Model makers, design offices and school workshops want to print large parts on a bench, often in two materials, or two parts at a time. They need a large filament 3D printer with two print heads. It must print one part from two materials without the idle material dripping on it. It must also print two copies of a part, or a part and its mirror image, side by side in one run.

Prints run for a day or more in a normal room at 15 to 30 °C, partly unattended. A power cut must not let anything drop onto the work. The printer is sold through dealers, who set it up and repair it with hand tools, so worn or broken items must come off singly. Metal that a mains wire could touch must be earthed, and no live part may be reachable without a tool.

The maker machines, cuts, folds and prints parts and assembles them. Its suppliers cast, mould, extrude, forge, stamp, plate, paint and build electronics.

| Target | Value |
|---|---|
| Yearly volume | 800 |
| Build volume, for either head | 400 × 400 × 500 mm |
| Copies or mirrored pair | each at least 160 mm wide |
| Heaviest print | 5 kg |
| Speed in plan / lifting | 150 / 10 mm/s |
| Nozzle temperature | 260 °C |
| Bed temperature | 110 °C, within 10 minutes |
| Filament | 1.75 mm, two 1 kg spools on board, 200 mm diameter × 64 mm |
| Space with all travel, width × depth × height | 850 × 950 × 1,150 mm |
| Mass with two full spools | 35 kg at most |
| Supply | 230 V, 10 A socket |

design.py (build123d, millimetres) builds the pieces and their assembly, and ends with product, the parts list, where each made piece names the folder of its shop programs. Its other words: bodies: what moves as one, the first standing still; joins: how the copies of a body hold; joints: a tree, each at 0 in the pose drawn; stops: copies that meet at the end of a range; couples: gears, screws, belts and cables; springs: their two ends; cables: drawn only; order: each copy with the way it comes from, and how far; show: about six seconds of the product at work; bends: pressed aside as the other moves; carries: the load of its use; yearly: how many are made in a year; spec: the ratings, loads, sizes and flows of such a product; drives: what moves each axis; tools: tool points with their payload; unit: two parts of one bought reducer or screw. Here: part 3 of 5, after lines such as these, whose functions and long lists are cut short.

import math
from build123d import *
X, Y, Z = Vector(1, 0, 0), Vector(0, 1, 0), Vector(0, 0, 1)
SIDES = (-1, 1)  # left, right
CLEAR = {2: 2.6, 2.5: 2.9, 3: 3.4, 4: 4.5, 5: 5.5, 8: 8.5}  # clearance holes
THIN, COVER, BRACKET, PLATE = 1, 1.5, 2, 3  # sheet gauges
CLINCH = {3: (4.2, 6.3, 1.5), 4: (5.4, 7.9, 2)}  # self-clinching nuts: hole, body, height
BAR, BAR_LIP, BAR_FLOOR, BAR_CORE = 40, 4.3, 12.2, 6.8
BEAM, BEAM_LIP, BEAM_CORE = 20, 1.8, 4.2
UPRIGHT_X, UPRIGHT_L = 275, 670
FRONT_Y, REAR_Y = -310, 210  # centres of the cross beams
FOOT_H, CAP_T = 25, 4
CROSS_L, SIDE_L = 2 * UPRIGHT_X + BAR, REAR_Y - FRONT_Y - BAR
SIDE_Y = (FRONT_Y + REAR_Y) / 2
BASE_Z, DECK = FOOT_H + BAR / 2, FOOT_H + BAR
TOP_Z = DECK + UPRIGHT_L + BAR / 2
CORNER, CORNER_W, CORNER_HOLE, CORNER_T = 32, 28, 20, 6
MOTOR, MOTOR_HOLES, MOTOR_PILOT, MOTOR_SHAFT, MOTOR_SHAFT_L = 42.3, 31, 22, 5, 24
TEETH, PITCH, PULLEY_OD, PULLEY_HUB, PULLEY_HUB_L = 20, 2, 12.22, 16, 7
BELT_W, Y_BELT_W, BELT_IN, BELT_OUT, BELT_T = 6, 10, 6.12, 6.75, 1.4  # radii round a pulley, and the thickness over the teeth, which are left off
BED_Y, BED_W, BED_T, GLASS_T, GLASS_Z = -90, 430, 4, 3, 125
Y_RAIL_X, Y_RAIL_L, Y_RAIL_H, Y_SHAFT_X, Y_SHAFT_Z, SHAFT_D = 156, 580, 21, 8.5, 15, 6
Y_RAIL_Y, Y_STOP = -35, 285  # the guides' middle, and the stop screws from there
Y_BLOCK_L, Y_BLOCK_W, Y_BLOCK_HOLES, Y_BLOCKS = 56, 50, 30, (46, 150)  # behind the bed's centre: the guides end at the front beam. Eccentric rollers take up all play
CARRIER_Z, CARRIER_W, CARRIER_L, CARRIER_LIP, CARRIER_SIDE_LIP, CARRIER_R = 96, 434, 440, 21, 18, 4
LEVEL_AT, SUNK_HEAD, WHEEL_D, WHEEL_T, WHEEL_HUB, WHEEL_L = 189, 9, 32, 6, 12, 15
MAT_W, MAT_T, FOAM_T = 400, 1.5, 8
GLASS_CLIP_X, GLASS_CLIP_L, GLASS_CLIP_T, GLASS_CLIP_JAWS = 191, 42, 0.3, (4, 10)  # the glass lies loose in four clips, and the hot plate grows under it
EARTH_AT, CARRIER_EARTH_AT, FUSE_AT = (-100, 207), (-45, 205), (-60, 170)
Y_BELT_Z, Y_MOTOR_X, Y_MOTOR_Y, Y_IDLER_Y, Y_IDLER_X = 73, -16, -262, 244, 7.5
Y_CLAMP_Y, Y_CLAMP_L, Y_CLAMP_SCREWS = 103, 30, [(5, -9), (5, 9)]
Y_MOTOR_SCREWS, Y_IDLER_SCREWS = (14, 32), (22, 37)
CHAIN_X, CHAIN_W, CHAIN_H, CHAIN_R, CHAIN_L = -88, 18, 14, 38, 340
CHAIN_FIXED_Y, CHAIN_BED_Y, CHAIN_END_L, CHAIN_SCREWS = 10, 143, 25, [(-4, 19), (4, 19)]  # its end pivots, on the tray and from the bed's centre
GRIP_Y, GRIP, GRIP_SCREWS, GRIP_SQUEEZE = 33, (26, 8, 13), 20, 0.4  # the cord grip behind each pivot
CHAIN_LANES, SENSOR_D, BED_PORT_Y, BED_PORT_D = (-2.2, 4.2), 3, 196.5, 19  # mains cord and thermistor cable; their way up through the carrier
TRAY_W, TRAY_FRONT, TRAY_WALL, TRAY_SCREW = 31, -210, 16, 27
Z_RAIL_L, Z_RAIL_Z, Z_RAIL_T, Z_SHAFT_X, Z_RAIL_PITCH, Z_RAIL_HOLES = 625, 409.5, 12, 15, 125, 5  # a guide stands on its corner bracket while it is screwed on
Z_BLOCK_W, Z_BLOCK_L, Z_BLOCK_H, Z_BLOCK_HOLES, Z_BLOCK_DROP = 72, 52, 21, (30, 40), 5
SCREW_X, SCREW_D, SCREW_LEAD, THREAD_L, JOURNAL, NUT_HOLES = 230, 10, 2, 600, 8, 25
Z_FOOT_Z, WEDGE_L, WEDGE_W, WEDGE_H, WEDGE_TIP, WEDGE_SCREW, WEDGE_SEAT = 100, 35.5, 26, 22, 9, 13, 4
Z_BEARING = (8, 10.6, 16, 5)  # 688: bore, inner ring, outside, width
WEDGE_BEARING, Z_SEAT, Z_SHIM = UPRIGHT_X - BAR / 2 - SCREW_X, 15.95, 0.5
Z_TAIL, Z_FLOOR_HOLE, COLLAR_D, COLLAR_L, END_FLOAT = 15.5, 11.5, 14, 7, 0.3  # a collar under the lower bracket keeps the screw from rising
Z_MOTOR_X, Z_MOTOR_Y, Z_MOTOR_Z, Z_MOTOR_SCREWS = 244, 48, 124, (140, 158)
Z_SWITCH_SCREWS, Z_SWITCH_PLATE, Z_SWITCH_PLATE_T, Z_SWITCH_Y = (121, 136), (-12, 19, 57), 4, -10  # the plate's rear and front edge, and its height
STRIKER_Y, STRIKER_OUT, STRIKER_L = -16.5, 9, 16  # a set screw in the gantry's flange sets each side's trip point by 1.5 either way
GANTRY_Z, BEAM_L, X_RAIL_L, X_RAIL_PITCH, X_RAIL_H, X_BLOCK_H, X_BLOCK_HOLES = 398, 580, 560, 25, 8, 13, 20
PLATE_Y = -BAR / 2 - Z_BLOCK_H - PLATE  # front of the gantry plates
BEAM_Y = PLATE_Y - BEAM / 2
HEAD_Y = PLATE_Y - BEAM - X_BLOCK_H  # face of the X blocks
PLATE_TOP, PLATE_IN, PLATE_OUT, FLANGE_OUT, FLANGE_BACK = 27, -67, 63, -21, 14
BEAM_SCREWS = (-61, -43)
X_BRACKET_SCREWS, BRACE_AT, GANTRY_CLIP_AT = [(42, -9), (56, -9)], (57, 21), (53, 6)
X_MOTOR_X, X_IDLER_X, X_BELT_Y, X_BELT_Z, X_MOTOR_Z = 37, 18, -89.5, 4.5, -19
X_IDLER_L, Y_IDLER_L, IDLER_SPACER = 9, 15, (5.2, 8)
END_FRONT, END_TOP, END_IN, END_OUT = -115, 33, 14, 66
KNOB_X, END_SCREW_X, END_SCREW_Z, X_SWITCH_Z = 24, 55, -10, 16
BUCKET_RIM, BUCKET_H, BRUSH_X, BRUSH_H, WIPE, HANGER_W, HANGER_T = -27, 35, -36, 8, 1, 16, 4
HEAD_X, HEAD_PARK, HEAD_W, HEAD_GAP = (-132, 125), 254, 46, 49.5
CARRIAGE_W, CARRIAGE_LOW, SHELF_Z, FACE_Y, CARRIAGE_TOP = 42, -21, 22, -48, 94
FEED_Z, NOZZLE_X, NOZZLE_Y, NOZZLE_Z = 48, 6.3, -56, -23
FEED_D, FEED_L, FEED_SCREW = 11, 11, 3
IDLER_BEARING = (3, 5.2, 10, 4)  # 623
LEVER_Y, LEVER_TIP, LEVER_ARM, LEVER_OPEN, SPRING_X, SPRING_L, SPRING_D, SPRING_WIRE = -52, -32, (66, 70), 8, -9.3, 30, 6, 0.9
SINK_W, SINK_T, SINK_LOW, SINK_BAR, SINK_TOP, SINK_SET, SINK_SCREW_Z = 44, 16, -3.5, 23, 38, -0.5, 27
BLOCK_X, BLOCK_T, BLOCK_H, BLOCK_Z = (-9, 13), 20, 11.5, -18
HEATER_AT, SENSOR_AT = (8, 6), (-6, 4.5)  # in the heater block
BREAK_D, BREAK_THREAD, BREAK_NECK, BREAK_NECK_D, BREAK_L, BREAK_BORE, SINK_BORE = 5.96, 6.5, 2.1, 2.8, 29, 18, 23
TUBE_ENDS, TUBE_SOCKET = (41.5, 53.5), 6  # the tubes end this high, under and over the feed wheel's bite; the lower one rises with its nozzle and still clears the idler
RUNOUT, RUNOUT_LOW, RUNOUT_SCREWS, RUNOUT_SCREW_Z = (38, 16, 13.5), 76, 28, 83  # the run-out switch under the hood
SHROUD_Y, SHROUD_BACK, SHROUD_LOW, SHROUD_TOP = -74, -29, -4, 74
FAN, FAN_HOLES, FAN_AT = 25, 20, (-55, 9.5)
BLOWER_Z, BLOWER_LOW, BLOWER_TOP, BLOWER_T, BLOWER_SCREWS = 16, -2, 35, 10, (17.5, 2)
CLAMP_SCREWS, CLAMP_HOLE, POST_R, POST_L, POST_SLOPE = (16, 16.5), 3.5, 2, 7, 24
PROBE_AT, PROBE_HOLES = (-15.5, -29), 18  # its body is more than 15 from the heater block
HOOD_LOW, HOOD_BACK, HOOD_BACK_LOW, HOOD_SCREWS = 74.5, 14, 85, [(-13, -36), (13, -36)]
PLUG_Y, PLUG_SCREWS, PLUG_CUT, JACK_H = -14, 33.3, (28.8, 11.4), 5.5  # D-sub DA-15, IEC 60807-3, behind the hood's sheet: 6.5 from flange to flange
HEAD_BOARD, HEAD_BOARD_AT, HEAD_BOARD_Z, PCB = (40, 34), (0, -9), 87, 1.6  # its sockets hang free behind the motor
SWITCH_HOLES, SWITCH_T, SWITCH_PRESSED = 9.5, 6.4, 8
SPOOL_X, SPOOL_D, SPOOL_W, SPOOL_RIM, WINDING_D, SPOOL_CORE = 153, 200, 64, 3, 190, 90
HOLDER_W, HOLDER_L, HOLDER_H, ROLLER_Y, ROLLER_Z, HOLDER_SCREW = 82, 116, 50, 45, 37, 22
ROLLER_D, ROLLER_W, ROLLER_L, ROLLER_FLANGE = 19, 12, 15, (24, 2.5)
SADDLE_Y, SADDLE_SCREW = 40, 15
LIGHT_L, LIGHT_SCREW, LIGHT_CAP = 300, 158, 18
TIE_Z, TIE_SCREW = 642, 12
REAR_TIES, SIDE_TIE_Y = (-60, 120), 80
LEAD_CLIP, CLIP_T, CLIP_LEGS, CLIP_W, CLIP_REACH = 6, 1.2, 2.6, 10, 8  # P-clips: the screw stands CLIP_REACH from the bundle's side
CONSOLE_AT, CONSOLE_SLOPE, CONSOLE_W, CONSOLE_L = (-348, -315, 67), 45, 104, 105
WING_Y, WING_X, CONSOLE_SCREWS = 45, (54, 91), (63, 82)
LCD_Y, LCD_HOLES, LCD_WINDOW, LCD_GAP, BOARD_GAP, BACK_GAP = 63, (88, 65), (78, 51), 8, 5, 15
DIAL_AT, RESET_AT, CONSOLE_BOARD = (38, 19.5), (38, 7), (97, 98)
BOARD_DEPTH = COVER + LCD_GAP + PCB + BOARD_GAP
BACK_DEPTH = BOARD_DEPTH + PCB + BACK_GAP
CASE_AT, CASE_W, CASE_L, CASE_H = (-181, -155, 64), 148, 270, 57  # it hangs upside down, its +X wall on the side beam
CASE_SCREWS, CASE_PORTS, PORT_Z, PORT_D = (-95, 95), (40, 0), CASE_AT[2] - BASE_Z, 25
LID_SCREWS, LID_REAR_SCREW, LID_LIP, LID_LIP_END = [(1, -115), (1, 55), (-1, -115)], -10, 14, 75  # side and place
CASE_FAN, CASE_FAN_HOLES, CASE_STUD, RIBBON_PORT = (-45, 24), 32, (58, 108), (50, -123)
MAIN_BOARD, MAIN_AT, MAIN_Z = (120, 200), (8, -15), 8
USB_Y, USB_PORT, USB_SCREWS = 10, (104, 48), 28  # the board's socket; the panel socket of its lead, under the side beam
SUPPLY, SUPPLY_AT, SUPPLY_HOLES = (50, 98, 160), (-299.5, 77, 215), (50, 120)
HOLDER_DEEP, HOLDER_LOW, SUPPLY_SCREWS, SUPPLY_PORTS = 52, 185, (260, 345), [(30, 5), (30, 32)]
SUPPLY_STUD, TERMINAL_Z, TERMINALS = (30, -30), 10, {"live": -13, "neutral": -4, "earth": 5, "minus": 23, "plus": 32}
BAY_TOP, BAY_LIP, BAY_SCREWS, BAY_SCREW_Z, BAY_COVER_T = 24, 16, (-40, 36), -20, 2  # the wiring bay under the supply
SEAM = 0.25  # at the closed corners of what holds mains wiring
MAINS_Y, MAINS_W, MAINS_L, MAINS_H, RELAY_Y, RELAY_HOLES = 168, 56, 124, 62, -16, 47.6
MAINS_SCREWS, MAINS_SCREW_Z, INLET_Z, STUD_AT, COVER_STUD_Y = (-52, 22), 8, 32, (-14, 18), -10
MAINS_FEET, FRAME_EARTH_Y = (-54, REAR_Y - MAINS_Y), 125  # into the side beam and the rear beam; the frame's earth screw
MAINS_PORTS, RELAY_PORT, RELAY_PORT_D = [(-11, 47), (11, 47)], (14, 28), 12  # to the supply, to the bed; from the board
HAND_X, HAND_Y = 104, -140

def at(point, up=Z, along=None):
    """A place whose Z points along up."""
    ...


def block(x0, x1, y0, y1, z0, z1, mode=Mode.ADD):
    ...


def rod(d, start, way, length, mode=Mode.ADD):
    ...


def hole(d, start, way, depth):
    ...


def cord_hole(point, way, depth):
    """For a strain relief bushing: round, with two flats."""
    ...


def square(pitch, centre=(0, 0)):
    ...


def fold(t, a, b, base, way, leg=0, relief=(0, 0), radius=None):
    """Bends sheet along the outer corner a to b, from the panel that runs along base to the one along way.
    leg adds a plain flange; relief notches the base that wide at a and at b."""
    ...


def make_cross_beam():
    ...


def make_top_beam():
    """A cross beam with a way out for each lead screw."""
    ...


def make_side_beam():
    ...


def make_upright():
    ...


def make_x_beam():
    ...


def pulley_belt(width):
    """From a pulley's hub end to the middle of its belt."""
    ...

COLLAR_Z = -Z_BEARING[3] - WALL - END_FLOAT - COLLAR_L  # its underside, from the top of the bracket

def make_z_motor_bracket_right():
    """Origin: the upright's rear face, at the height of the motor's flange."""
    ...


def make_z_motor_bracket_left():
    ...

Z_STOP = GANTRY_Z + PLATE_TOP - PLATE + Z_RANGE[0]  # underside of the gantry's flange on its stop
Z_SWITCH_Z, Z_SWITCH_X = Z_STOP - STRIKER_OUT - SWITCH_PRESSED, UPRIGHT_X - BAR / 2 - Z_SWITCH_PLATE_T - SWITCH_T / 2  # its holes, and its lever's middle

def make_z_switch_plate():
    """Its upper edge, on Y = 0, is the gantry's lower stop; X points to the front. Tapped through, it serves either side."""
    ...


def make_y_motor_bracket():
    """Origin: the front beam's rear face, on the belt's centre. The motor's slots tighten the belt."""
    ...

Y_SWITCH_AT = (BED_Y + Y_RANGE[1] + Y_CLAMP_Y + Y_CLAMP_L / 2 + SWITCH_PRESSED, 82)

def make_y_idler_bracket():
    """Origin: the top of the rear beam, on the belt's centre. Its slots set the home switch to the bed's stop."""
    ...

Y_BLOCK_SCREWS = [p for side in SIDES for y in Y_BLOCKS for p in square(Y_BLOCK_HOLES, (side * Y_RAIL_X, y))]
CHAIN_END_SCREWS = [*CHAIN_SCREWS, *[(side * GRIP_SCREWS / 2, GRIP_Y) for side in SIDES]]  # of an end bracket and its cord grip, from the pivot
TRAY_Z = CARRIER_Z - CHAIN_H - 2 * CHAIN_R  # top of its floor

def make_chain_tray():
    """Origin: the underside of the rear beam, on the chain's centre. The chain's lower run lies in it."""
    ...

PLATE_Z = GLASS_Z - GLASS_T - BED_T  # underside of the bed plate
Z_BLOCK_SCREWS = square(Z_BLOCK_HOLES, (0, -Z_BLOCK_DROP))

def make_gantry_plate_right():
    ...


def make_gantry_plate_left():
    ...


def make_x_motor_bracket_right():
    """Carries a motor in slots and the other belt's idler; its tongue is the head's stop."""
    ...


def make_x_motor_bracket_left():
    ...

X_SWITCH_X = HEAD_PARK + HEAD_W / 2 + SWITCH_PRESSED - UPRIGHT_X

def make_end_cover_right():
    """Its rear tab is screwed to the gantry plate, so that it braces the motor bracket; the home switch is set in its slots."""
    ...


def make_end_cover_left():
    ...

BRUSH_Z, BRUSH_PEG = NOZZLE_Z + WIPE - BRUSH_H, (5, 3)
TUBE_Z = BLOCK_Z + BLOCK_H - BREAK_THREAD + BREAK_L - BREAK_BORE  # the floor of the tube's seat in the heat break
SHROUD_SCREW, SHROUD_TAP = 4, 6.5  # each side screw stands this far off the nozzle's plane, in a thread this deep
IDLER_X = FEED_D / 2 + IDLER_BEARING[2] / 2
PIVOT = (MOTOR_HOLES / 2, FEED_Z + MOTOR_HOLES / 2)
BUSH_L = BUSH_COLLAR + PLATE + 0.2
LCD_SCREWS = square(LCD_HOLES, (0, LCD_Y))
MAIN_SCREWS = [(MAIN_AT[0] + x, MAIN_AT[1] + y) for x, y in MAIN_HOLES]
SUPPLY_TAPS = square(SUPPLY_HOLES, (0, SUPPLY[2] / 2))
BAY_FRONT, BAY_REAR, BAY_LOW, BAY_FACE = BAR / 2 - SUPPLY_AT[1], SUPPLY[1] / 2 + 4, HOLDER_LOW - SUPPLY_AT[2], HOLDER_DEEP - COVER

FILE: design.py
def make_mains_box():
    w, l, t, corner = MAINS_W / 2 - THIN, MAINS_L / 2, COVER, 2 * COVER
    with BuildPart() as box:
        block(-w, w, -l, l, 0, t)
        for side in SIDES:
            fold(t, (side * w, corner - l, 0), (side * w, l - corner, 0), -side * X, Z, 14, (corner, corner))
            fold(t, (corner - w, side * l, 0), (w - corner, side * l, 0), -side * Y, Z, 14, (corner, corner))
        with BuildSketch(Plane.XZ.offset(-l), Plane.XZ.offset(l - t)) as wall:  # the end walls fill the cover
            with Locations((0, corner + t / 2)):
                Rectangle(2 * (w - SEAM), MAINS_H - THIN - SEAM - corner - t / 2, align=(Align.CENTER, Align.MIN))
            fillet(wall.vertices().group_by(Axis.Y)[-1], THIN)
        extrude(amount=t)
        for y in (*MAINS_FEET, *[RELAY_Y + side * RELAY_HOLES / 2 for side in SIDES]):
            hole(CLEAR[4], (0, y, 0), Z, t)
        for y in MAINS_SCREWS:
            hole(CLINCH[3][0], (-w, y, MAINS_SCREW_Z), X, 2 * w)
        block(-13.75, 13.75, l - t, l, INLET_Z - 23.75, INLET_Z + 23.75, Mode.SUBTRACT)  # IEC C14 inlet with switch and fuse
        for x, z in MAINS_PORTS:
            cord_hole((x, -l, z), Y, t)
        for (x, z), d in ((RELAY_PORT, RELAY_PORT_D), (STUD_AT, 4)):
            hole(d, (x, -l, z), Y, t)
    return box.part


def make_mains_cover():
    w, l = MAINS_W / 2, MAINS_L / 2
    with BuildPart() as cover:
        block(-w, w, -l, l, MAINS_H - THIN, MAINS_H)
        for side in SIDES:
            fold(THIN, (side * w, -l, MAINS_H), (side * w, l, MAINS_H), -side * X, -Z, MAINS_H - 2)
        for y in MAINS_SCREWS:
            hole(CLEAR[3], (-w, y, MAINS_SCREW_Z), X, 2 * w)
        hole(4, (0, COVER_STUD_Y, MAINS_H), -Z, THIN)
    return cover.part


def make_relay():
    with BuildPart() as relay:
        block(-22.5, 22.5, -30, 30, 0, 23)
        for side in SIDES:
            block(-5, 5, side * 18, side * 30, 3, 23, Mode.SUBTRACT)
            hole(4.5, (0, side * RELAY_HOLES / 2, 0), Z, 3)
        for x, y in square((25.4, 44)):
            block(x - 5, x + 5, y - 5, y + 8 * (1 if y > 0 else 0.625), 17, 23, Mode.SUBTRACT)
            rod(7, (x, y, 17), Z, 3)
    return relay.part


def make_inlet():
    """IEC C14 with switch and fuse; the flange's back lies on Z = 0."""
    with BuildPart() as inlet:
        block(-15.5, 15.5, -25.75, 25.75, 0, 3)
        block(-13.6, 13.6, -23.6, 23.6, -24, 0)
        for side in SIDES:
            block(side * 13.6, side * 14.3, -6, 6, -4.5, -COVER)  # snaps
        block(-12, 12, -21.5, -5.5, -13, 3, Mode.SUBTRACT)
        for x, y in ((-7, -15.5), (0, -11.5), (7, -15.5)):
            block(x - 1, x + 1, y - 2, y + 2, -13, -1)
        block(-10, 10, 8, 20, 3, 6)
        block(-11, 11, -3, 4, 3, 3.6)
        for x, y in ((-7, 14), (7, 14), (0, -11.5)):
            block(x - 0.4, x + 0.4, y - 2.4, y + 2.4, -32, -24)
    return inlet.part


# ---------------------------------------------------------------- places
def up(places, by):
    return [place * Pos(0, 0, by) for place in places]


def facing(point, way, top):
    """A place whose Z points along way and whose Y along top."""
    return at(point, way, top.cross(way))


def behind(places, by):
    """On the far side of what is screwed on, facing away."""
    return [place * at((0, 0, -by), -Z, X) for place in places]


def on(frames, *places):
    return [frame * place for frame in frames for place in places]


def flange(depth, corners=square(MOTOR_HOLES)):
    return [Pos(x, y, depth) for x, y in corners]


ENDS = [Pos(side * UPRIGHT_X, 0, GANTRY_Z) for side in SIDES]
HEADS = [Pos(x, HEAD_Y, GANTRY_Z) for x in HEAD_X]
HOLDERS = [Pos(side * SPOOL_X, 0, TOP_Z + BAR / 2) for side in SIDES]
BED, CASE, PSU, MAINS = Pos(0, BED_Y, 0), Pos(*CASE_AT) * Rot(0, 180, 0), Pos(*SUPPLY_AT), Pos(-UPRIGHT_X, MAINS_Y, DECK)
CONSOLE = Location(CONSOLE_AT, (CONSOLE_SLOPE, 0, 0))
INNER = UPRIGHT_X - BAR / 2


def at_ends(places):
    """places(side) on the left and the right end of the gantry."""
    return [end * place for side, end in zip(SIDES, ENDS) for place in places(side)]


def in_heads(places):
    """places(hand) in the left and the right head; hand is the way to the other head."""
    return [head * place for side, head in zip(SIDES, HEADS) for place in places(-side)]


# Seats on the profiles' faces: Z out of the face, X along the slot
CORNERS = [facing((side * UPRIGHT_X, way * BAR / 2, DECK), Z, way * Y) for side in SIDES for way in SIDES]
CORNER_SEATS = on(CORNERS, at((0, CORNER_HOLE, 0), Z, Y), at((0, 0, CORNER_HOLE), Y, Z))
FOOT_SEATS = [at((side * UPRIGHT_X, y, FOOT_H), -Z, X) for side in SIDES for y in (FRONT_Y, REAR_Y)]
Y_RAIL_SEATS = [at((side * Y_RAIL_X, y, DECK), Z, X) for side in SIDES for y in (FRONT_Y, REAR_Y)]
Y_MOTOR_SEATS = [at((x, FRONT_Y + BAR / 2, BASE_Z), Y, X) for x in Y_MOTOR_SCREWS]
Y_IDLER_SEATS = [at((x, REAR_Y, DECK), Z, X) for x in Y_IDLER_SCREWS]
Z_RAIL_SEATS = [at((side * UPRIGHT_X, -BAR / 2, Z_RAIL_Z + (k - Z_RAIL_HOLES // 2) * Z_RAIL_PITCH), -Y, Z) for side in SIDES for k in range(Z_RAIL_HOLES)]
WEDGES = [at((side * INNER, 0, z), Z, -side * X) for z in (Z_FOOT_Z, TOP_Z - BAR / 2) for side in SIDES]
WEDGE_SEATS = on(WEDGES, at((0, 0, -WEDGE_SCREW), X, Z))
Z_MOTOR_SEATS = [at((side * UPRIGHT_X, BAR / 2, z), Y, Z) for side in SIDES for z in Z_MOTOR_SCREWS]
Z_SWITCH_SEATS = [at((side * INNER, 0, z), -side * X, Z) for side in SIDES for z in Z_SWITCH_SCREWS]
HOLDER_SEATS = on(HOLDERS, *[at((side * HOLDER_SCREW, 0, 0), Z, X) for side in SIDES])
LIGHT_SEATS = [at((side * LIGHT_SCREW, 0, TOP_Z - BAR / 2), -Z, X) for side in SIDES]
CONSOLE_SEATS = [at((CONSOLE_AT[0] + x, FRONT_Y, DECK), Z, X) for x in CONSOLE_SCREWS]
CASE_SEATS = [*[at((-INNER, CASE_AT[1] + y, BASE_Z), X, Y) for y in CASE_SCREWS], at((CASE_AT[0] - CASE_PORTS[1], FRONT_Y + BAR / 2, BASE_Z), Y, X)]
SUPPLY_SEATS = [at((-UPRIGHT_X, BAR / 2, z), Y, Z) for z in SUPPLY_SCREWS]
TIES = [at((-UPRIGHT_X, BAR / 2, TIE_Z), Y, Z), *[at((x, REAR_Y - BAR / 2, BASE_Z), -Y, -X) for x in REAR_TIES]]
SIDE_TIES = [at((side * (UPRIGHT_X + TIE_SCREW), SIDE_TIE_Y, DECK), Z, side * X) for side in SIDES]
TIE_SEATS = on(TIES, Pos(-TIE_SCREW, 0, 0)) + [at((side * UPRIGHT_X, SIDE_TIE_Y, DECK), Z, Y) for side in SIDES]
RELAY_SEATS = on([MAINS], *[at((0, RELAY_Y + side * RELAY_HOLES / 2, 0), Z, Y) for side in SIDES])
MAINS_SEATS = on([MAINS], *[at((0, y, 0), Z, slot) for y, slot in zip(MAINS_FEET, (Y, X))])
FRAME_EARTH = [at((-INNER, FRAME_EARTH_Y, BASE_Z), X, -Y)]
TRAY_SEATS = [at((CHAIN_X + side * TRAY_SCREW, REAR_Y, FOOT_H), -Z, X) for side in SIDES]
SLOT_SEATS = (CORNER_SEATS + FOOT_SEATS + Y_RAIL_SEATS + Y_MOTOR_SEATS + Y_IDLER_SEATS + Z_RAIL_SEATS + WEDGE_SEATS + Z_MOTOR_SEATS + Z_SWITCH_SEATS + CONSOLE_SEATS
              + CASE_SEATS + SUPPLY_SEATS + TIE_SEATS + TRAY_SEATS + HOLDER_SEATS + LIGHT_SEATS)
BEAM_SEATS = at_ends(lambda side: [at((side * x, PLATE_Y, 0), Y, X) for x in BEAM_SCREWS])
X_RAIL_SEATS = [at((side * (k + 0.5) * X_RAIL_PITCH, PLATE_Y - BEAM, GANTRY_Z), -Y, X) for side in SIDES for k in (1, 3, 6, 8, 10)]

# Motors (socket along -Y) and what turns with their shafts (flat along X)
Y_MOTOR = [facing((Y_MOTOR_X, Y_MOTOR_Y, Y_BELT_Z), X, -Y)]
Y_ROTOR = [at((Y_MOTOR_X, Y_MOTOR_Y, Y_BELT_Z), X, Z)]
Y_PULLEY = up(Y_ROTOR, -Y_MOTOR_X - pulley_belt(Y_BELT_W))
Y_IDLER = [at((Y_IDLER_X - Y_IDLER_L, Y_IDLER_Y, Y_BELT_Z), X)]
Z_MOTORS = [facing((side * Z_MOTOR_X, Z_MOTOR_Y, Z_MOTOR_Z), -Z, -Y) for side in SIDES]
Z_ROTORS = [at((side * Z_MOTOR_X, Z_MOTOR_Y, Z_MOTOR_Z), -Z, Y) for side in SIDES]
Z_MOTOR_PULLEYS = [at((side * Z_MOTOR_X, Z_MOTOR_Y, Z_FOOT_Z + Z_SHIM), Z, Y) for side in SIDES]
SCREWS = [at((side * SCREW_X, 0, Z_FOOT_Z), Z, flat) for side, flat in zip(SIDES, (-Y, -X))]
Z_BELT_C, Z_BELT_Z = math.hypot(Z_MOTOR_X - SCREW_X, Z_MOTOR_Y), Z_FOOT_Z + Z_SHIM + pulley_belt(BELT_W)
COLLARS = [at((side * SCREW_X, 0, Z_FOOT_Z + COLLAR_Z), Z, -side * X) for side in SIDES]
X_MOTORS = at_ends(lambda side: [facing((side * X_MOTOR_X, X_BELT_Y, X_MOTOR_Z), Z, -Y)])
X_ROTORS = at_ends(lambda side: [at((side * X_MOTOR_X, X_BELT_Y, X_MOTOR_Z), Z, side * X)])
X_PULLEYS = at_ends(lambda side: [at((side * X_MOTOR_X, X_BELT_Y, side * X_BELT_Z - pulley_belt(BELT_W)), Z, side * X)])
X_STUDS = at_ends(lambda side: [Pos(side * X_IDLER_X, X_BELT_Y, X_MOTOR_Z)])
X_IDLERS = at_ends(lambda side: [Pos(side * X_IDLER_X, X_BELT_Y, -side * X_BELT_Z - X_IDLER_L / 2)])
X_BELT_C = 2 * UPRIGHT_X + X_MOTOR_X + X_IDLER_X
X_BRACKET_SEATS = at_ends(lambda side: [at((side * x, PLATE_Y + PLATE, z), Y) for x, z in X_BRACKET_SCREWS])
BRACES = at_ends(lambda side: [at((side * BRACE_AT[0], PLATE_Y + PLATE, BRACE_AT[1]), Y)])
FEEDERS = on(HEADS, facing((0, FACE_Y + BRACKET, FEED_Z), -Y, -Z))
FEED_ROTORS = on(HEADS, at((0, FACE_Y + BRACKET, FEED_Z), -Y, Z))
FEED_WHEELS = up(FEED_ROTORS, BRACKET + 0.5)


def set_screws(hubs, height, out):
    return on(hubs, at((out, 0, height), X))


def pulley_screws(hubs, out):
    """One on the shaft's flat, which lies 0.5 deep, and one across it."""
    return on(hubs, at((out, 0, PULLEY_HUB_L / 2), X), at((0, out + 0.5, PULLEY_HUB_L / 2), Y))


def earth_point(name, body, place, t):
    """A stud of its own in sheet of thickness t, bare of paint under the washer."""
    return {f"{name} {use}": (piece, body, up([place], high))
            for use, piece, high in (("stud", "Stud M4x10", 0), ("washer", "Earth washer", t), ("ring", "Ring terminal", t + 1), ("nut", "Nut M4", t + 1.6))}


def cable_clips(name, body, d, places, t):
    """P-clips on sheet of thickness t; the places are their screws'."""
    return {f"{name} clips": (f"Cable clip {d}", body, on(places, Pos(-d / 2 - CLIP_REACH, 0, 0))), f"{name} clip washers": ("Washer M4", body, up(places, CLIP_LEGS)),
            f"{name} clip screws": ("Button screw M4x10", body, up(places, CLIP_LEGS + 0.8)), f"{name} clip nuts": ("Clinch nut M4", body, behind(places, t))}


# Switches (lever along Y)
X_SWITCHES = at_ends(lambda side: [facing((side * X_SWITCH_X, END_FRONT, X_SWITCH_Z), Y, -side * X)])
Y_SWITCH = [facing((Y_IDLER_X + BRACKET, *Y_SWITCH_AT), X, -Y)]
Z_SWITCH_PLATES = [facing((side * (INNER - Z_SWITCH_PLATE_T / 2) + Z_SWITCH_PLATE_T / 2, 0, Z_STOP), -X, Z) for side in SIDES]

Z_SWITCHES = [facing((side * Z_SWITCH_X + SWITCH_T / 2, Z_SWITCH_Y, Z_SWITCH_Z), -X, Z) for side in SIDES]
STRIKERS = [Pos(side * Z_SWITCH_X, STRIKER_Y, GANTRY_Z + PLATE_TOP) for side in SIDES]


def through_switch(high, way):
    return [at((side * SWITCH_HOLES / 2, 0, high), way, X) for side in SIDES]


# Bed
LEVELS = on([BED], *[Pos(x, y, 0) for x, y in square(2 * LEVEL_AT)])
EARTH = [BED * at((*EARTH_AT, PLATE_Z), -Z, X)]
CARRIER_EARTH = BED * at((*CARRIER_EARTH_AT, CARRIER_Z), Z, -X)
GLASS_CLIPS = on([BED], *[Rot(0, 0, turn) * Pos(side * GLASS_CLIP_X, -BED_W / 2, GLASS_Z) for turn in (0, 180) for side in SIDES])
CHAIN_ENDS = [Pos(CHAIN_X, CHAIN_FIXED_Y, TRAY_Z), BED * at((CHAIN_X, CHAIN_BED_Y, CARRIER_Z), -Z, -X)]
CORD_GRIPS = [CHAIN_ENDS[0] * Pos(0, GRIP_Y), CHAIN_ENDS[1] * Pos(0, GRIP_Y) * Rot(0, 0, 180)]


def chain_end(name, body, k, t, screws):
    """An end bracket and its cord grip on sheet of thickness t."""
    seats = on([CHAIN_ENDS[k]], *flange(0, CHAIN_END_SCREWS))
    return {f"{name} chain end": ("Chain end", body, [CHAIN_ENDS[k]]), f"{name} chain screws": (screws[0], body, up(seats[:2], BRACKET)), f"{name} grip": ("Cord grip", body, [CORD_GRIPS[k]]),
            f"{name} grip screws": (screws[1], body, up(seats[2:], GRIP[2])), f"{name} chain nuts": ("Clinch nut M3", body, behind(seats, t))}


# Heads
HOT_ENDS = in_heads(lambda hand: [at((hand * NOZZLE_X, NOZZLE_Y, BLOCK_Z), Z, hand * X)])
PIVOTS = in_heads(lambda hand: [at((hand * PIVOT[0], FACE_Y, PIVOT[1]), -Y)])
IDLERS = in_heads(lambda hand: [at((hand * IDLER_X, LEVER_Y - PLATE / 2, FEED_Z), -Y)])
CLAMPS = in_heads(lambda hand: [at((0, 0, 0), -hand * Z, -hand * X)])
FANS = in_heads(lambda hand: [facing((hand * (THIN - HEAD_W / 2), *FAN_AT), hand * X, Z)])
PLUGS = on(HEADS, Pos(0, PLUG_Y, CARRIAGE_TOP + THIN))
PLUG_HOLES = [Pos(side * PLUG_SCREWS / 2, 0, 0) for side in SIDES]
HEAD_BOARDS = on(HEADS, at((0, PLUG_Y, HEAD_BOARD_Z), -Z, X))
PROBE = [HEADS[0] * at((*PROBE_AT, SHELF_Z), Z, Y)]
HOOD_SEATS = on(HEADS, *flange(CARRIAGE_TOP + THIN, HOOD_SCREWS))
RUNOUT_SEATS = on(HEADS, *[at((side * RUNOUT_SCREWS / 2, FACE_Y, RUNOUT_SCREW_Z), -Y) for side in SIDES])
FAN_SCREWS = in_heads(lambda hand: [at((-hand * HEAD_W / 2, FAN_AT[0] + side * FAN_HOLES / 2, FAN_AT[1] - side * FAN_HOLES / 2), -hand * X, Y) for side in SIDES])

# Spools, console, case
AXLES = on(HOLDERS, *[at((side * HOLDER_W / 2, y, ROLLER_Z), side * X) for side in SIDES for y in (-ROLLER_Y, ROLLER_Y)])
SPOOLS = on(HOLDERS, at((0, 0, ROLLER_Z + math.sqrt(((SPOOL_D + ROLLER_D) / 2) ** 2 - ROLLER_Y ** 2)), X))
SADDLES = on(HOLDERS, Pos(0, SADDLE_Y, BRACKET))
SADDLE_SEATS = on(SADDLES, *[Pos(side * SADDLE_SCREW, 0, 0) for side in SIDES])
POSTS = on([CONSOLE], *[Pos(x, y, 0) for x, y in LCD_SCREWS])
LCD = [CONSOLE * Pos(0, LCD_Y, -COVER - LCD_GAP)]
DIAL = [CONSOLE * Pos(*DIAL_AT, -BOARD_DEPTH)]
BOARD_POSTS = on([CASE], *[Pos(x, y, 0) for x, y in MAIN_SCREWS])
MAIN = CASE * Pos(*MAIN_AT, MAIN_Z)
CASE_FANS = [CASE * facing((CASE_FAN[0], CASE_L / 2 - THIN, CASE_FAN[1]), -Y, Z)]
LID_SEATS = on(up([CASE], CASE_H - 7), *[at((side * CASE_W / 2, y, 0), side * X) for side, y in LID_SCREWS], at((LID_REAR_SCREW, CASE_L / 2, 0), Y))
CASE_GROMMETS = on([CASE], *[at((x, CASE_L / 2, PORT_Z), -Y) for x in CASE_PORTS])
CASE_EARTH = CASE * at((*CASE_STUD, 0), Z, -X)
USB = [CASE * at((CASE_W / 2 - THIN, *USB_PORT), X, Y)]
GANTRY_CLIPS = at_ends(lambda side: [at((side * GANTRY_CLIP_AT[0], PLATE_Y + PLATE, GANTRY_CLIP_AT[1]), Y, side * X)])
MAINS_COVER_SCREWS = on([MAINS], *[at((side * MAINS_W / 2, y, MAINS_SCREW_Z), side * X) for side in SIDES for y in MAINS_SCREWS])
MAINS_BUSHES = on([MAINS], *[at((x, -MAINS_L / 2, z), -Y, X) for x, z in MAINS_PORTS])
SUPPLY_BUSHES = on([PSU], *[at((x, y, HOLDER_LOW - SUPPLY_AT[2]), -Z, X) for x, y in SUPPLY_PORTS])
BOX_EARTH = MAINS * at((STUD_AT[0], -MAINS_L / 2, STUD_AT[1]), Y, Z)
COVER_EARTH = MAINS * at((0, COVER_STUD_Y, MAINS_H), -Z, -Y)
SUPPLY_EARTH = PSU * at((*SUPPLY_STUD, HOLDER_LOW - SUPPLY_AT[2]), Z, Y)
BAY_SEATS = on([PSU], *[at((BAY_FACE, y, BAY_SCREW_Z), X) for y in BAY_SCREWS])
HOOKS = [Pos(-165, -31, 715) * Rot(90, 0, -124) * Rot(-55, 0, 0), Pos(97, -31, 728) * Rot(90, 0, -32) * Rot(-35, 0, 0)]

HEAD, Z_SCREW = ("head 1", "head 2"), ("z screw 1", "z screw 2")
X_ROTOR, Z_ROTOR, FEEDER, LEVER = [(f"{name} 1", f"{name} 2") for name in ("x rotor", "z rotor", "feeder", "lever")]

# Each use of a piece: the piece, its body (or the left and the right one), its places.
# Set screws, and the screws and nuts on the gantry, the heads and the bed's carrier, go in with medium thread-locker.
USES = {
    # frame
    "side beams": ("Side beam", "frame", [facing((side * UPRIGHT_X, SIDE_Y, BASE_Z), Y, -Z) for side in SIDES]),
    "cross beams": ("Cross beam", "frame", [facing((0, FRONT_Y, BASE_Z), X, -Y), facing((0, REAR_Y, BASE_Z), X, Y)]),
    "top beam": ("Top beam", "frame", [facing((0, 0, TOP_Z), X, Z)]),
    "uprights": ("Upright", "frame", [Pos(side * UPRIGHT_X, 0, DECK + UPRIGHT_L / 2) for side in SIDES]),
    "base bolts": ("Cap screw M8x45", "frame", up([at((side * UPRIGHT_X, y, BASE_Z), way) for side in SIDES for y, way in ((FRONT_Y, -Y), (REAR_Y, Y), (0, -Z))], BAR / 2 - BAR_FLOOR)),
    "top bolts": ("Cap screw M8x45", "frame", [Pos(side * UPRIGHT_X, 0, TOP_Z + BAR / 2 - BAR_FLOOR) for side in SIDES]),
    "end caps": ("End cap", "frame", [at((side * CROSS_L / 2, y, z), side * X, Y) for y, z in ((FRONT_Y, BASE_Z), (REAR_Y, BASE_Z), (0, TOP_Z)) for side in SIDES]),
    "corners": ("Corner bracket", "frame", CORNERS),
    "corner screws": ("Cap screw M5x16", "frame", up(CORNER_SEATS, CORNER_T)),
    "feet": ("Foot", "frame", [Pos(seat.position) for seat in FOOT_SEATS]),
    "foot screws": ("Cap screw M5x16", "frame", up(FOOT_SEATS, 6)),
    "slot nuts": ("Slot nut M5", "frame", up(SLOT_SEATS, -BAR_LIP)),
    "frame earth nut": ("Slot nut M4", "frame", up(FRAME_EARTH, -BAR_LIP)),
    "frame contact washer": ("Contact washer", "frame", FRAME_EARTH),
    "frame ring": ("Ring terminal", "frame", up(FRAME_EARTH, 1)),
    "frame washer": ("Earth washer", "frame", up(FRAME_EARTH, 1.6)),
    "frame earth screw": ("Earth screw M4x10", "frame", up(FRAME_EARTH, 2.6)),
    # Y axis
    "y rails": ("Y guide", "frame", [Pos(side * Y_RAIL_X, Y_RAIL_Y, DECK) for side in SIDES]),
    "y rail screws": ("Cap screw M5x25", "frame", up(Y_RAIL_SEATS, Y_RAIL_H - 6)),
    "y stops": ("Cap screw M5x10", "frame", [Pos(x, y, DECK + Y_RAIL_H) for x, y in square((2 * Y_RAIL_X, 2 * Y_STOP), (0, Y_RAIL_Y))]),
    "y blocks": ("Y block", "bed", [Pos(side * Y_RAIL_X, BED_Y + y, DECK) for side in SIDES for y in Y_BLOCKS]),
    "y bracket": ("Y motor bracket", "frame", [Pos(0, FRONT_Y + BAR / 2, Y_BELT_Z)]),
    "y bracket screws": ("Button screw M5x12", "frame", up(Y_MOTOR_SEATS, BRACKET)),
    "y caps": ("Y motor caps", "frame", Y_MOTOR),
    "y stator": ("Y motor stator", "frame", Y_MOTOR),
    "y shaft": ("Y motor shaft", "y rotor", Y_ROTOR),
    "y motor screws": ("Button screw M3x6", "frame", on(Y_MOTOR, *flange(BRACKET))),
    "y pulley": ("Y pulley", "y rotor", Y_PULLEY),
    "y set screws": ("Set screw M3x5", "y rotor", pulley_screws(Y_PULLEY, 7)),
    "y idler bracket": ("Y idler bracket", "frame", [Pos(0, REAR_Y, DECK)]),
    "y idler bracket screws": ("Button screw M5x12", "frame", up(Y_IDLER_SEATS, BRACKET)),
    "y idler sleeve": ("Y idler sleeve", "frame", Y_IDLER),
    "y idler": ("Y idler", "y idler", Y_IDLER),
    "y axle": ("Cap screw M5x25", "frame", [Y_IDLER[0] * Rot(180, 0, 0)]),
    "y axle nut": ("Lock nut M5", "frame", up(Y_IDLER, Y_IDLER_L + BRACKET)),
    "y belt": ("Y belt", "frame", [at((0, Y_MOTOR_Y, Y_BELT_Z), X, Y)]),
    "y switch": ("Switch", "frame", Y_SWITCH),
    "y switch lever": ("Switch lever", "frame", Y_SWITCH),
    "y switch screws": ("Cap screw M2x10", "frame", on(Y_SWITCH, *through_switch(SWITCH_T, Z))),
    "y switch nuts": ("Nut M2", "frame", on(Y_SWITCH, *through_switch(-BRACKET, -Z))),
    "tray": ("Chain tray", "frame", [Pos(CHAIN_X, REAR_Y, FOOT_H)]),
    "tray screws": ("Button screw M5x12", "frame", up(TRAY_SEATS, COVER)),
    **chain_end("tray", "frame", 0, COVER, ("Button screw M3x6", "Cap screw M3x16")),
    # bed
    "carrier": ("Bed carrier", "bed", up([BED], CARRIER_Z)),
    "carrier screws": ("Button screw M4x10", "bed", on([BED], *flange(CARRIER_Z + PLATE, Y_BLOCK_SCREWS))),
    **chain_end("carrier", "bed", 1, PLATE, ("Button screw M3x8", "Cap screw M3x20")),
    "carrier bush": ("Snap bush", "bed", [BED * at((CHAIN_X, BED_PORT_Y, CARRIER_Z), -Z, X)]),
    **earth_point("carrier", "bed", CARRIER_EARTH, PLATE),
    "y clamp": ("Y belt clamp", "bed", [BED * Pos(0, Y_CLAMP_Y, CARRIER_Z)]),
    "y clamp screws": ("Tapping screw 2.9x13", "bed", on([BED * Pos(0, Y_CLAMP_Y)], *flange(CARRIER_Z + PLATE, Y_CLAMP_SCREWS))),
    "bed plate": ("Bed plate", "bed", up([BED], PLATE_Z + BED_T)),
    "glass": ("Glass", "bed", up([BED], GLASS_Z - GLASS_T)),
    "glass clips": ("Glass clip", "bed", GLASS_CLIPS),
    "mat": ("Heater mat", "bed", up([BED], PLATE_Z)),
    "foam": ("Insulation", "bed", up([BED], PLATE_Z - MAT_T)),
    "fuse": ("Thermal fuse", "bed", [BED * Pos(*FUSE_AT, PLATE_Z - MAT_T)]),
    "fuse cap": ("Fuse cap", "bed", [BED * Pos(*FUSE_AT, PLATE_Z - MAT_T)]),
    "bed earth screw": ("Sunk screw M4x12", "bed", behind(EARTH, BED_T)),
    "bed earth nuts": ("Nut M4", "bed", EARTH + up(EARTH, 4.8)),
    "bed earth": ("Ring terminal", "bed", up(EARTH, 3.2)),
    "bed earth washer": ("Earth washer", "bed", up(EARTH, 3.8)),
    "level screws": ("Sunk screw M4x40", "bed", up(LEVELS, PLATE_Z + BED_T)),
    "level nuts": ("Nut M4", "bed", on(LEVELS, at((0, 0, PLATE_Z), -Z))),
    "bed springs": ("Bed spring", "bed", up(LEVELS, CARRIER_Z + PLATE)),
    "level wheels": ("Levelling wheel", "bed", up(LEVELS, CARRIER_Z - WHEEL_L)),
    "left print": ("Left print", "bed", [Pos(-HAND_X, HAND_Y, GLASS_Z)]),
    "right print": ("Right print", "bed", [Pos(HAND_X, HAND_Y, GLASS_Z)]),
    # Z axis
    "z rails": ("Z guide", "frame", [facing((side * UPRIGHT_X, -BAR / 2, Z_RAIL_Z), -Y, Z) for side in SIDES]),
    "z rail screws": ("Cap screw M5x16", "frame", up(Z_RAIL_SEATS, Z_RAIL_T - 5.5)),
    "z blocks": ("Z block", "gantry", on(ENDS, facing((0, -BAR / 2, -Z_BLOCK_DROP), -Y, Z))),
    "z brackets": ("Z bearing bracket", "frame", WEDGES),
    "z bracket screws": ("Button screw M5x12", "frame", up(WEDGE_SEATS, WEDGE_SEAT)),
    "lower outer rings": ("Z bearing outer ring", "frame", up(SCREWS, -Z_BEARING[3])),
    "lower inner rings": ("Z bearing inner ring", Z_SCREW, up(SCREWS, -Z_BEARING[3])),
    "upper outer rings": ("Z bearing outer ring", "frame", up(SCREWS, TOP_Z - BAR / 2 - Z_FOOT_Z - Z_BEARING[3])),
    "upper inner rings": ("Z bearing inner ring", Z_SCREW, up(SCREWS, TOP_Z - BAR / 2 - Z_FOOT_Z - Z_BEARING[3])),
    "z shims": ("Z shim", Z_SCREW, SCREWS),
    "lead screws": ("Lead screw", Z_SCREW, SCREWS),
    "screw pulleys": ("Screw pulley", Z_SCREW, up(SCREWS, Z_SHIM)),
    "screw set screws": ("Set screw M3x4", Z_SCREW, pulley_screws(up(SCREWS, Z_SHIM), 7.5)),
    "collars": ("Collar", Z_SCREW, COLLARS),
    "collar set screws": ("Set screw M3x3", Z_SCREW, set_screws(COLLARS, COLLAR_L / 2, 6.5)),
    "left z bracket": ("Left Z motor bracket", "frame", [Pos(-UPRIGHT_X, BAR / 2, Z_MOTOR_Z)]),
    "right z bracket": ("Right Z motor bracket", "frame", [Pos(UPRIGHT_X, BAR / 2, Z_MOTOR_Z)]),
    "z motor bracket screws": ("Button screw M5x12", "frame", up(Z_MOTOR_SEATS, BRACKET)),
    "z caps": ("Motor caps", "frame", Z_MOTORS),
    "z stators": ("Motor stator", "frame", Z_MOTORS),
    "z shafts": ("Motor shaft", Z_ROTOR, Z_ROTORS),
    "z motor screws": ("Button screw M3x6", "frame", on(Z_MOTORS, *flange(BRACKET))),
    "z pulleys": ("Pulley", Z_ROTOR, Z_MOTOR_PULLEYS),
    "z set screws": ("Set screw M3x5", Z_ROTOR, pulley_screws(Z_MOTOR_PULLEYS, 7)),
    "z belts": ("Z belt", "frame", [at((side * SCREW_X, 0, Z_BELT_Z), Z, Vector(side * (Z_MOTOR_X - SCREW_X), Z_MOTOR_Y)) for side in SIDES]),
    "z switch plates": ("Z switch plate", "frame", Z_SWITCH_PLATES),
    "z switch plate screws": ("Button screw M5x12", "frame", up(Z_SWITCH_SEATS, Z_SWITCH_PLATE_T)),
    "z switches": ("Switch", "frame", Z_SWITCHES),
    "z switch levers": ("Switch lever", "frame", Z_SWITCHES),
    "z switch screws": ("Cap screw M2x10", "frame", on(Z_SWITCHES[:1], *through_switch(0, -Z)) + on(Z_SWITCHES[1:], *through_switch(SWITCH_T, Z))),
    # gantry
    "x beam": ("X beam", "gantry", [facing((0, BEAM_Y, GANTRY_Z), X, Y)]),
    "beam nuts": ("Beam nut M5", "gantry", up(BEAM_SEATS, -BEAM_LIP)),
    "rail nuts": ("Beam nut M3", "gantry", up(X_RAIL_SEATS, -BEAM_LIP)),
    "x rail": ("X rail", "gantry", [at((0, PLATE_Y - BEAM, GANTRY_Z), -Y, X)]),
    "x rail screws": ("Cap screw M3x8", "gantry", up(X_RAIL_SEATS, X_RAIL_H - 4.5)),
    "left plate": ("Left gantry plate", "gantry", ENDS[:1]),
    "right plate": ("Right gantry plate", "gantry", ENDS[1:]),
    "beam screws": ("Button screw M5x8", "gantry", up(BEAM_SEATS, PLATE)),
    "plate screws": ("Button screw M5x10", "gantry", on(ENDS, *[at((x, PLATE_Y, z), -Y) for x, z in Z_BLOCK_SCREWS])),
    "lead nuts": ("Lead nut", "gantry", [Pos(side * SCREW_X, 0, GANTRY_Z + PLATE_TOP - PLATE) for side in SIDES]),
    "lead nut screws": ("Cap screw M4x10", "gantry", [Pos(side * SCREW_X + way * NUT_HOLES / 2, 0, GANTRY_Z + PLATE_TOP) for side in SIDES for way in SIDES]),
    "strikers": ("Set screw M3x16", "gantry", up(STRIKERS, STRIKER_L - STRIKER_OUT - PLATE)),
    "striker nuts": ("Nut M3", "gantry", STRIKERS),
    "left x bracket": ("Left X motor bracket", "gantry", ENDS[:1]),
    "right x bracket": ("Right X motor bracket", "gantry", ENDS[1:]),
    "x bracket nuts": ("Clinch nut M4", "gantry", behind(X_BRACKET_SEATS, PLATE + BRACKET)),
    "x bracket screws": ("Button screw M4x8", "gantry", X_BRACKET_SEATS),
    "thumb nuts": ("Clinch nut M4", "gantry", at_ends(lambda side: [at((side * KNOB_X, END_FRONT + BRACKET, END_SCREW_Z), Y)])),
    "cover nuts": ("Clinch nut M3", "gantry", at_ends(lambda side: [at((side * END_SCREW_X, END_FRONT + BRACKET, END_SCREW_Z), Y)])),
    **cable_clips("gantry", "gantry", LEAD_CLIP, GANTRY_CLIPS, PLATE),
    "x caps": ("X motor caps", "gantry", X_MOTORS),
    "x stators": ("X motor stator", "gantry", X_MOTORS),
    "x shafts": ("X motor shaft", X_ROTOR, X_ROTORS),
    "x motor screws": ("Button screw M3x6", "gantry", on(X_MOTORS, *flange(BRACKET))),
    "x pulleys": ("Pulley", X_ROTOR, X_PULLEYS),
    "x set screws": ("Set screw M3x5", X_ROTOR, pulley_screws(X_PULLEYS, 7)),
    "long stud": ("Stud M5x35", "gantry", X_STUDS[:1]),
    "short stud": ("Stud M5x25", "gantry", X_STUDS[1:]),
    "long spacer": ("Long idler spacer", "gantry", up(X_STUDS[:1], BRACKET)),
    "short spacer": ("Short idler spacer", "gantry", up(X_STUDS[1:], BRACKET)),
    "x idler sleeves": ("X idler sleeve", "gantry", X_IDLERS),
    "x idlers": ("X idler", ("x idler 2", "x idler 1"), X_IDLERS),
    "x idler nuts": ("Lock nut M5", "gantry", up(X_IDLERS, X_IDLER_L)),
    "x belts": ("X belt", "gantry", at_ends(lambda side: [at((side * X_MOTOR_X, X_BELT_Y, side * X_BELT_Z), Z, -side * X)])),
    "left cover": ("Left end cover", "gantry", ENDS[:1]),
    "right cover": ("Right end cover", "gantry", ENDS[1:]),
    "cover screws": ("Button screw M3x6", "gantry", at_ends(lambda side: [at((side * END_SCREW_X, END_FRONT - COVER, END_SCREW_Z), -Y)])),
    "brace nuts": ("Clinch nut M3", "gantry", behind(BRACES, PLATE + COVER)),
    "brace screws": ("Button screw M3x6", "gantry", BRACES),
    "x switches": ("Switch", "gantry", X_SWITCHES),
    "x switch levers": ("Switch lever", "gantry", X_SWITCHES),
    "x switch screws": ("Cap screw M2x10", "gantry", on(X_SWITCHES, *through_switch(-COVER, -Z))),
    "x switch nuts": ("Nut M2", "gantry", on(X_SWITCHES, *through_switch(SWITCH_T, Z))),
    "left bucket": ("Left purge bucket", "gantry", ENDS[:1]),
    "right bucket": ("Right purge bucket", "gantry", ENDS[1:]),
    "brushes": ("Brush", "gantry", at_ends(lambda side: [Pos(side * BRUSH_X, HEAD_Y + NOZZLE_Y, BRUSH_Z)])),
    "thumb screws": ("Thumb screw", "gantry", at_ends(lambda side: [at((side * KNOB_X, END_FRONT - COVER - HANGER_T + 0.1, END_SCREW_Z), -Y)])),
    # heads
    "x blocks": ("X block", HEAD, on(HEADS, at((0, X_BLOCK_H, 0), -Y, X))),
    "carriages": ("Carriage", HEAD, HEADS),
    "carriage screws": ("Button screw M3x5", HEAD, on(HEADS, *[at((x, -BRACKET, z), -Y) for x, z in square(X_BLOCK_HOLES)])),
    "x clamps": ("X belt clamp", HEAD, CLAMPS),
    "x clamp screws": ("Tapping screw 2.9x13", HEAD, on(CLAMPS, *[at((side * CLAMP_SCREWS[0], 0, CLAMP_SCREWS[1]), Y) for side in SIDES])),
    "belt tails": ("Belt tail", HEAD, CLAMPS),
    "belt crimps": ("Belt crimp", HEAD, CLAMPS),
    "feed caps": ("Motor caps", HEAD, FEEDERS),
    "feed stators": ("Motor stator", HEAD, FEEDERS),
    "feed shafts": ("Motor shaft", FEEDER, FEED_ROTORS),
    "feed motor screws": ("Button screw M3x6", HEAD, in_heads(lambda hand: [at((-hand * PIVOT[0], FACE_Y, PIVOT[1]), -Y)])),
    "feed wheels": ("Feed wheel", FEEDER, FEED_WHEELS),
    "feed set screws": ("Set screw M3x3", FEEDER, set_screws(FEED_WHEELS, FEED_SCREW, 5)),
    "bushes": ("Lever bush", HEAD, PIVOTS),
    "bush washers": ("Washer M3", HEAD, up(PIVOTS, BUSH_L)),
    "bush screws": ("Cap screw M3x12", HEAD, up(PIVOTS, BUSH_L + 0.5)),
    "levers": ("Feeder lever", LEVER, in_heads(lambda hand: [at((hand * PIVOT[0], LEVER_Y, PIVOT[1]), Z, hand * X)])),
    "idler shims": ("Idler shim", LEVER, IDLERS),
    "idler inner rings": ("Idler bearing inner ring", LEVER, up(IDLERS, 0.5)),
    "idler outer rings": ("Idler bearing outer ring", ("feed idler 1", "feed idler 2"), up(IDLERS, 0.5)),
    "idler screws": ("Cap screw M3x8", LEVER, up(IDLERS, 1 + IDLER_BEARING[3])),
    "idler head shims": ("Idler shim", LEVER, up(IDLERS, 0.5 + IDLER_BEARING[3])),
    "feeder springs": ("Feeder spring", HEAD, in_heads(lambda hand: [Pos(hand * SPRING_X, LEVER_Y, SINK_TOP - 2)])),
    "sinks": ("Heat sink", HEAD, in_heads(lambda hand: [at((0, NOZZLE_Y, 0), Z, hand * X)])),
    "sink screws": ("Cap screw M3x22", HEAD, on(HEADS, *[at((side * MOTOR_HOLES / 2, FACE_Y - SINK_T, FEED_Z - MOTOR_HOLES / 2), -Y) for side in SIDES])),
    "sink set screws": ("Set screw M3x5", HEAD, set_screws(HOT_ENDS, SINK_SET - BLOCK_Z, 7.98)),
    "breaks": ("Heat break", HEAD, up(HOT_ENDS, BLOCK_H - BREAK_THREAD)),
    "tubes": ("Guide tube", HEAD, up(HOT_ENDS, TUBE_Z - BLOCK_Z)),
    "inlet tubes": ("Inlet tube", HEAD, up(HOT_ENDS, TUBE_ENDS[1] - BLOCK_Z)),
    "run-outs": ("Run-out switch", HEAD, in_heads(lambda hand: [at((0, NOZZLE_Y, RUNOUT_LOW), Z, hand * X)])),
    "run-out nuts": ("Clinch nut M3", HEAD, behind(RUNOUT_SEATS, BRACKET)),
    "run-out screws": ("Cap screw M3x22", HEAD, up(RUNOUT_SEATS, RUNOUT[1])),
    "heater blocks": ("Heater block", HEAD, HOT_ENDS),
    "nozzles": ("Nozzle", HEAD, up(HOT_ENDS, NOZZLE_Z - BLOCK_Z)),
    "heaters": ("Cartridge heater", HEAD, on(HOT_ENDS, at((HEATER_AT[0], -BLOCK_T / 2, HEATER_AT[1]), Y))),
    "sensors": ("Thermistor", HEAD, on(HOT_ENDS, at((SENSOR_AT[0], -BLOCK_T / 2, SENSOR_AT[1]), Y))),
    "block set screws": ("Set screw M3x3", HEAD, on(HOT_ENDS, *[at((x, 0, 0.02), -Z) for x, _ in (HEATER_AT, SENSOR_AT)])),
    "socks": ("Sock", HEAD, HOT_ENDS),
    "probe": ("Probe", "head 1", PROBE),
    "probe nuts": ("Clinch nut M3", "head 1", on(PROBE, *[Pos(side * PROBE_HOLES / 2, 0, BRACKET) for side in SIDES])),
    "probe screws": ("Button screw M3x6", "head 1", on(PROBE, *[at((side * PROBE_HOLES / 2, 0, -2.5), -Z) for side in SIDES])),
    "shrouds": ("Shroud", HEAD, HEADS),
    "shroud screws": ("Button screw M3x6", HEAD, on(HEADS, *[at((side * HEAD_W / 2, NOZZLE_Y + side * SHROUD_SCREW, SINK_SCREW_Z), side * X) for side in SIDES])),
    "fans": ("Sink fan", HEAD, FANS),
    "fan screws": ("Button screw M2.5x14", HEAD, FAN_SCREWS),
    "fan nuts": ("Nut M2.5", HEAD, behind(FAN_SCREWS, THIN + 10)),
    "blowers": ("Blower", HEAD, on(HEADS, Pos(0, SHROUD_Y, 0))),
    "blower screws": ("Tapping screw 2.2x9.5", HEAD, on(HEADS, *[at((side * BLOWER_SCREWS[0], SHROUD_Y - 4, BLOWER_SCREWS[1]), -Y) for side in SIDES])),
    "left duct": ("Left duct", "head 1", HEADS[:1]),
    "right duct": ("Right duct", "head 2", HEADS[1:]),
    "head boards": ("Head board", HEAD, HEAD_BOARDS),
    "sockets": ("Head socket", HEAD, up(PLUGS, -THIN)),
    "hoods": ("Hood", HEAD, HEADS),
    "hood nuts": ("Clinch nut M3", HEAD, behind(HOOD_SEATS, THIN + BRACKET)),
    "hood screws": ("Button screw M3x6", HEAD, HOOD_SEATS),
    "eyes": ("Filament eye", HEAD, in_heads(lambda hand: [Pos(hand * NOZZLE_X, NOZZLE_Y, CARRIAGE_TOP + THIN)])),
    "jack screws": ("Jack screw", HEAD, on(PLUGS, *PLUG_HOLES)),
    "plugs": ("Head plug", HEAD, up(PLUGS, JACK_H)),
    "boots": ("Plug boot", HEAD, up(PLUGS, JACK_H + 28)),
    "plug screws": ("Plug screw", HEAD, up(on(PLUGS, *PLUG_HOLES), JACK_H + 6)),
    "hooks": ("Cable hook", "frame", HOOKS),
    "ties": ("Cable tie", "frame", TIES),
    "side ties": ("Small cable tie", "frame", SIDE_TIES),
    "tie screws": ("Button screw M5x12", "frame", up(TIE_SEATS, BRACKET)),
    # spools and light
    "holders": ("Spool holder", "frame", HOLDERS),

    "holder screws": ("Button screw M5x12", "frame", up(HOLDER_SEATS, BRACKET)),
    "axles": ("Cap screw M8x25", "frame", AXLES),
    "roller sleeves": ("Roller sleeve", "frame", up(AXLES, -BRACKET - ROLLER_L)),
    "rollers": ("Roller", "frame", up(AXLES, -BRACKET - (ROLLER_L + ROLLER_W) / 2)),
    "axle nuts": ("Nut M8", "frame", on(AXLES, at((0, 0, -BRACKET - ROLLER_L), -Z))),
    "saddles": ("Cable saddle", "frame", SADDLES),
    "saddle nuts": ("Clinch nut M3", "frame", behind(SADDLE_SEATS, BRACKET)),
    "saddle screws": ("Button screw M3x6", "frame", up(SADDLE_SEATS, 2.5)),
    "red spool": ("Red spool", "frame", SPOOLS[:1]),
    "blue spool": ("Blue spool", "frame", SPOOLS[1:]),
    "red filament": ("Red filament", "frame", SPOOLS[:1]),
    "blue filament": ("Blue filament", "frame", SPOOLS[1:]),
    "light": ("Light bar", "frame", [Pos(0, 0, TOP_Z - BAR / 2)]),
    "light screws": ("Button screw M5x12", "frame", up(LIGHT_SEATS, COVER)),
    # console
    "console": ("Console", "frame", [CONSOLE]),
    "console screws": ("Button screw M5x12", "frame", up(CONSOLE_SEATS, COVER)),
    "lcd screws": ("Button screw M3x25", "frame", POSTS),
    "lcd spacers": ("Spacer 8", "frame", up(POSTS, -COVER - LCD_GAP)),
    "lcd": ("Display", "frame", LCD),
    "lcd glass": ("Display glass", "frame", LCD),
    "board spacers": ("Spacer 5", "frame", up(POSTS, -BOARD_DEPTH)),
    "console board": ("Console board", "frame", up([CONSOLE], -BOARD_DEPTH - PCB)),
    "encoder": ("Encoder", "frame", DIAL),
    "encoder shaft": ("Encoder shaft", "knob", DIAL),
    "knob": ("Knob", "knob", DIAL),
    "reset": ("Reset button", "frame", [CONSOLE * Pos(*RESET_AT, -BOARD_DEPTH)]),
    "back posts": ("Standoff M3x15", "frame", up(POSTS, -BACK_DEPTH)),
    "console back": ("Console back", "frame", up([CONSOLE], -BACK_DEPTH - THIN)),
    "back screws": ("Button screw M3x6", "frame", on(POSTS, at((0, 0, -BACK_DEPTH - THIN), -Z))),
    # electrics
    "case": ("Case", "frame", [CASE]),
    "case screws": ("Button screw M5x12", "frame", up(CASE_SEATS, THIN)),
    "case grommets": ("Grommet 25", "frame", CASE_GROMMETS),
    "pull stops": ("Pull stop", "frame", up(CASE_GROMMETS, THIN + 2)),
    **earth_point("case", "frame", CASE_EARTH, THIN),
    "usb": ("USB socket", "frame", USB),
    "usb screws": ("Button screw M3x6", "frame", on(USB, *[Pos(side * USB_SCREWS / 2, 0, THIN) for side in SIDES])),
    "board posts": ("Clinch standoff", "frame", BOARD_POSTS),
    "main board": ("Main board", "frame", [MAIN]),
    "board screws": ("Button screw M3x6", "frame", up(BOARD_POSTS, MAIN_Z + PCB)),
    "case fan": ("Case fan", "frame", CASE_FANS),
    "case fan screws": ("Tapping screw 4.2x9.5", "frame", on(CASE_FANS, *[at((x, y, -THIN), -Z) for x, y in square(CASE_FAN_HOLES)])),
    "lid": ("Case lid", "frame", up([CASE], CASE_H)),
    "lid nuts": ("Clinch nut M3", "frame", behind(LID_SEATS, THIN)),
    "lid screws": ("Button screw M3x6", "frame", up(LID_SEATS, THIN)),
    "supply holder": ("Supply holder", "frame", [PSU]),
    "supply holder screws": ("Button screw M5x12", "frame", up(SUPPLY_SEATS, COVER)),
    "supply bushes": ("Cord bush", "frame", SUPPLY_BUSHES),
    **earth_point("holder", "frame", SUPPLY_EARTH, COVER),
    "supply": ("Power supply", "frame", [PSU]),
    "supply screws": ("Button screw M4x5", "frame", on([PSU], *[at((-COVER, y, z), -X) for y, z in SUPPLY_TAPS])),
    "terminal cover": ("Terminal cover", "frame", [PSU]),
    "bay nuts": ("Clinch nut M3", "frame", behind(BAY_SEATS, COVER)),
    "bay screws": ("Button screw M3x6", "frame", up(BAY_SEATS, BAY_COVER_T)),
    "mains box": ("Mains box", "frame", [MAINS]),
    "box nuts": ("Slot nut M4", "frame", up(MAINS_SEATS, -BAR_LIP)),
    "box washers": ("Earth washer", "frame", up(MAINS_SEATS, COVER)),
    "box screws": ("Earth screw M4x10", "frame", up(MAINS_SEATS, COVER + 1)),
    "mains bushes": ("Cord bush", "frame", MAINS_BUSHES),
    "mains grommet": ("Grommet 12", "frame", [MAINS * at((RELAY_PORT[0], -MAINS_L / 2, RELAY_PORT[1]), Y)]),
    "inlet": ("Mains inlet", "frame", [MAINS * facing((0, MAINS_L / 2, INLET_Z), Y, Z)]),
    **earth_point("box", "frame", BOX_EARTH, COVER),
    "relay": ("Relay", "frame", [MAINS * Pos(0, RELAY_Y, COVER)]),  # on heat-conducting paste: its 4 W go through the box into the side beam
    "relay nuts": ("Slot nut M4", "frame", up(RELAY_SEATS, -BAR_LIP)),
    "relay screws": ("Button screw M4x12", "frame", up(RELAY_SEATS, COVER + 3)),
    "mains cover": ("Mains cover", "frame", [MAINS]),
    **earth_point("mains cover", "frame", COVER_EARTH, THIN),
    "mains box nuts": ("Clinch nut M3", "frame", behind(MAINS_COVER_SCREWS, THIN + COVER)),
    "mains cover screws": ("Button screw M3x6", "frame", MAINS_COVER_SCREWS),
}


def every(piece, shape):
    """All copies of a piece, use by use."""
    return [place * shape for name, _, places in USES.values() if name == piece for place in places]


if __name__ == "__main__":
    assembly = Compound(children=[
        *every("Side beam", make_side_beam()),  # Side beam
        *every("Cross beam", make_cross_beam()),  # Cross beam
        *every("Top beam", make_top_beam()),  # Top beam
        *every("Upright", make_upright()),  # Upright
        *every("X beam", make_x_beam()),  # X beam
        *every("Y motor bracket", make_y_motor_bracket()),  # Y motor bracket
        *every("Y idler bracket", make_y_idler_bracket()),  # Y idler bracket
        *every("Chain tray", make_chain_tray()),  # Chain tray
        *every("Left Z motor bracket", make_z_motor_bracket_left()),  # Left Z motor bracket
        *every("Right Z motor bracket", make_z_motor_bracket_right()),  # Right Z motor bracket
        *every("Z switch plate", make_z_switch_plate()),  # Z switch plate
        *every("Left gantry plate", make_gantry_plate_left()),  # Left gantry plate
        *every("Right gantry plate", make_gantry_plate_right()),  # Right gantry plate
        *every("Left X motor bracket", make_x_motor_bracket_left()),  # Left X motor bracket
        *every("Right X motor bracket", make_x_motor_bracket_right()),  # Right X motor bracket
        *every("Left end cover", make_end_cover_left()),  # Left end cover
        *every("Right end cover", make_end_cover_right()),  # Right end cover
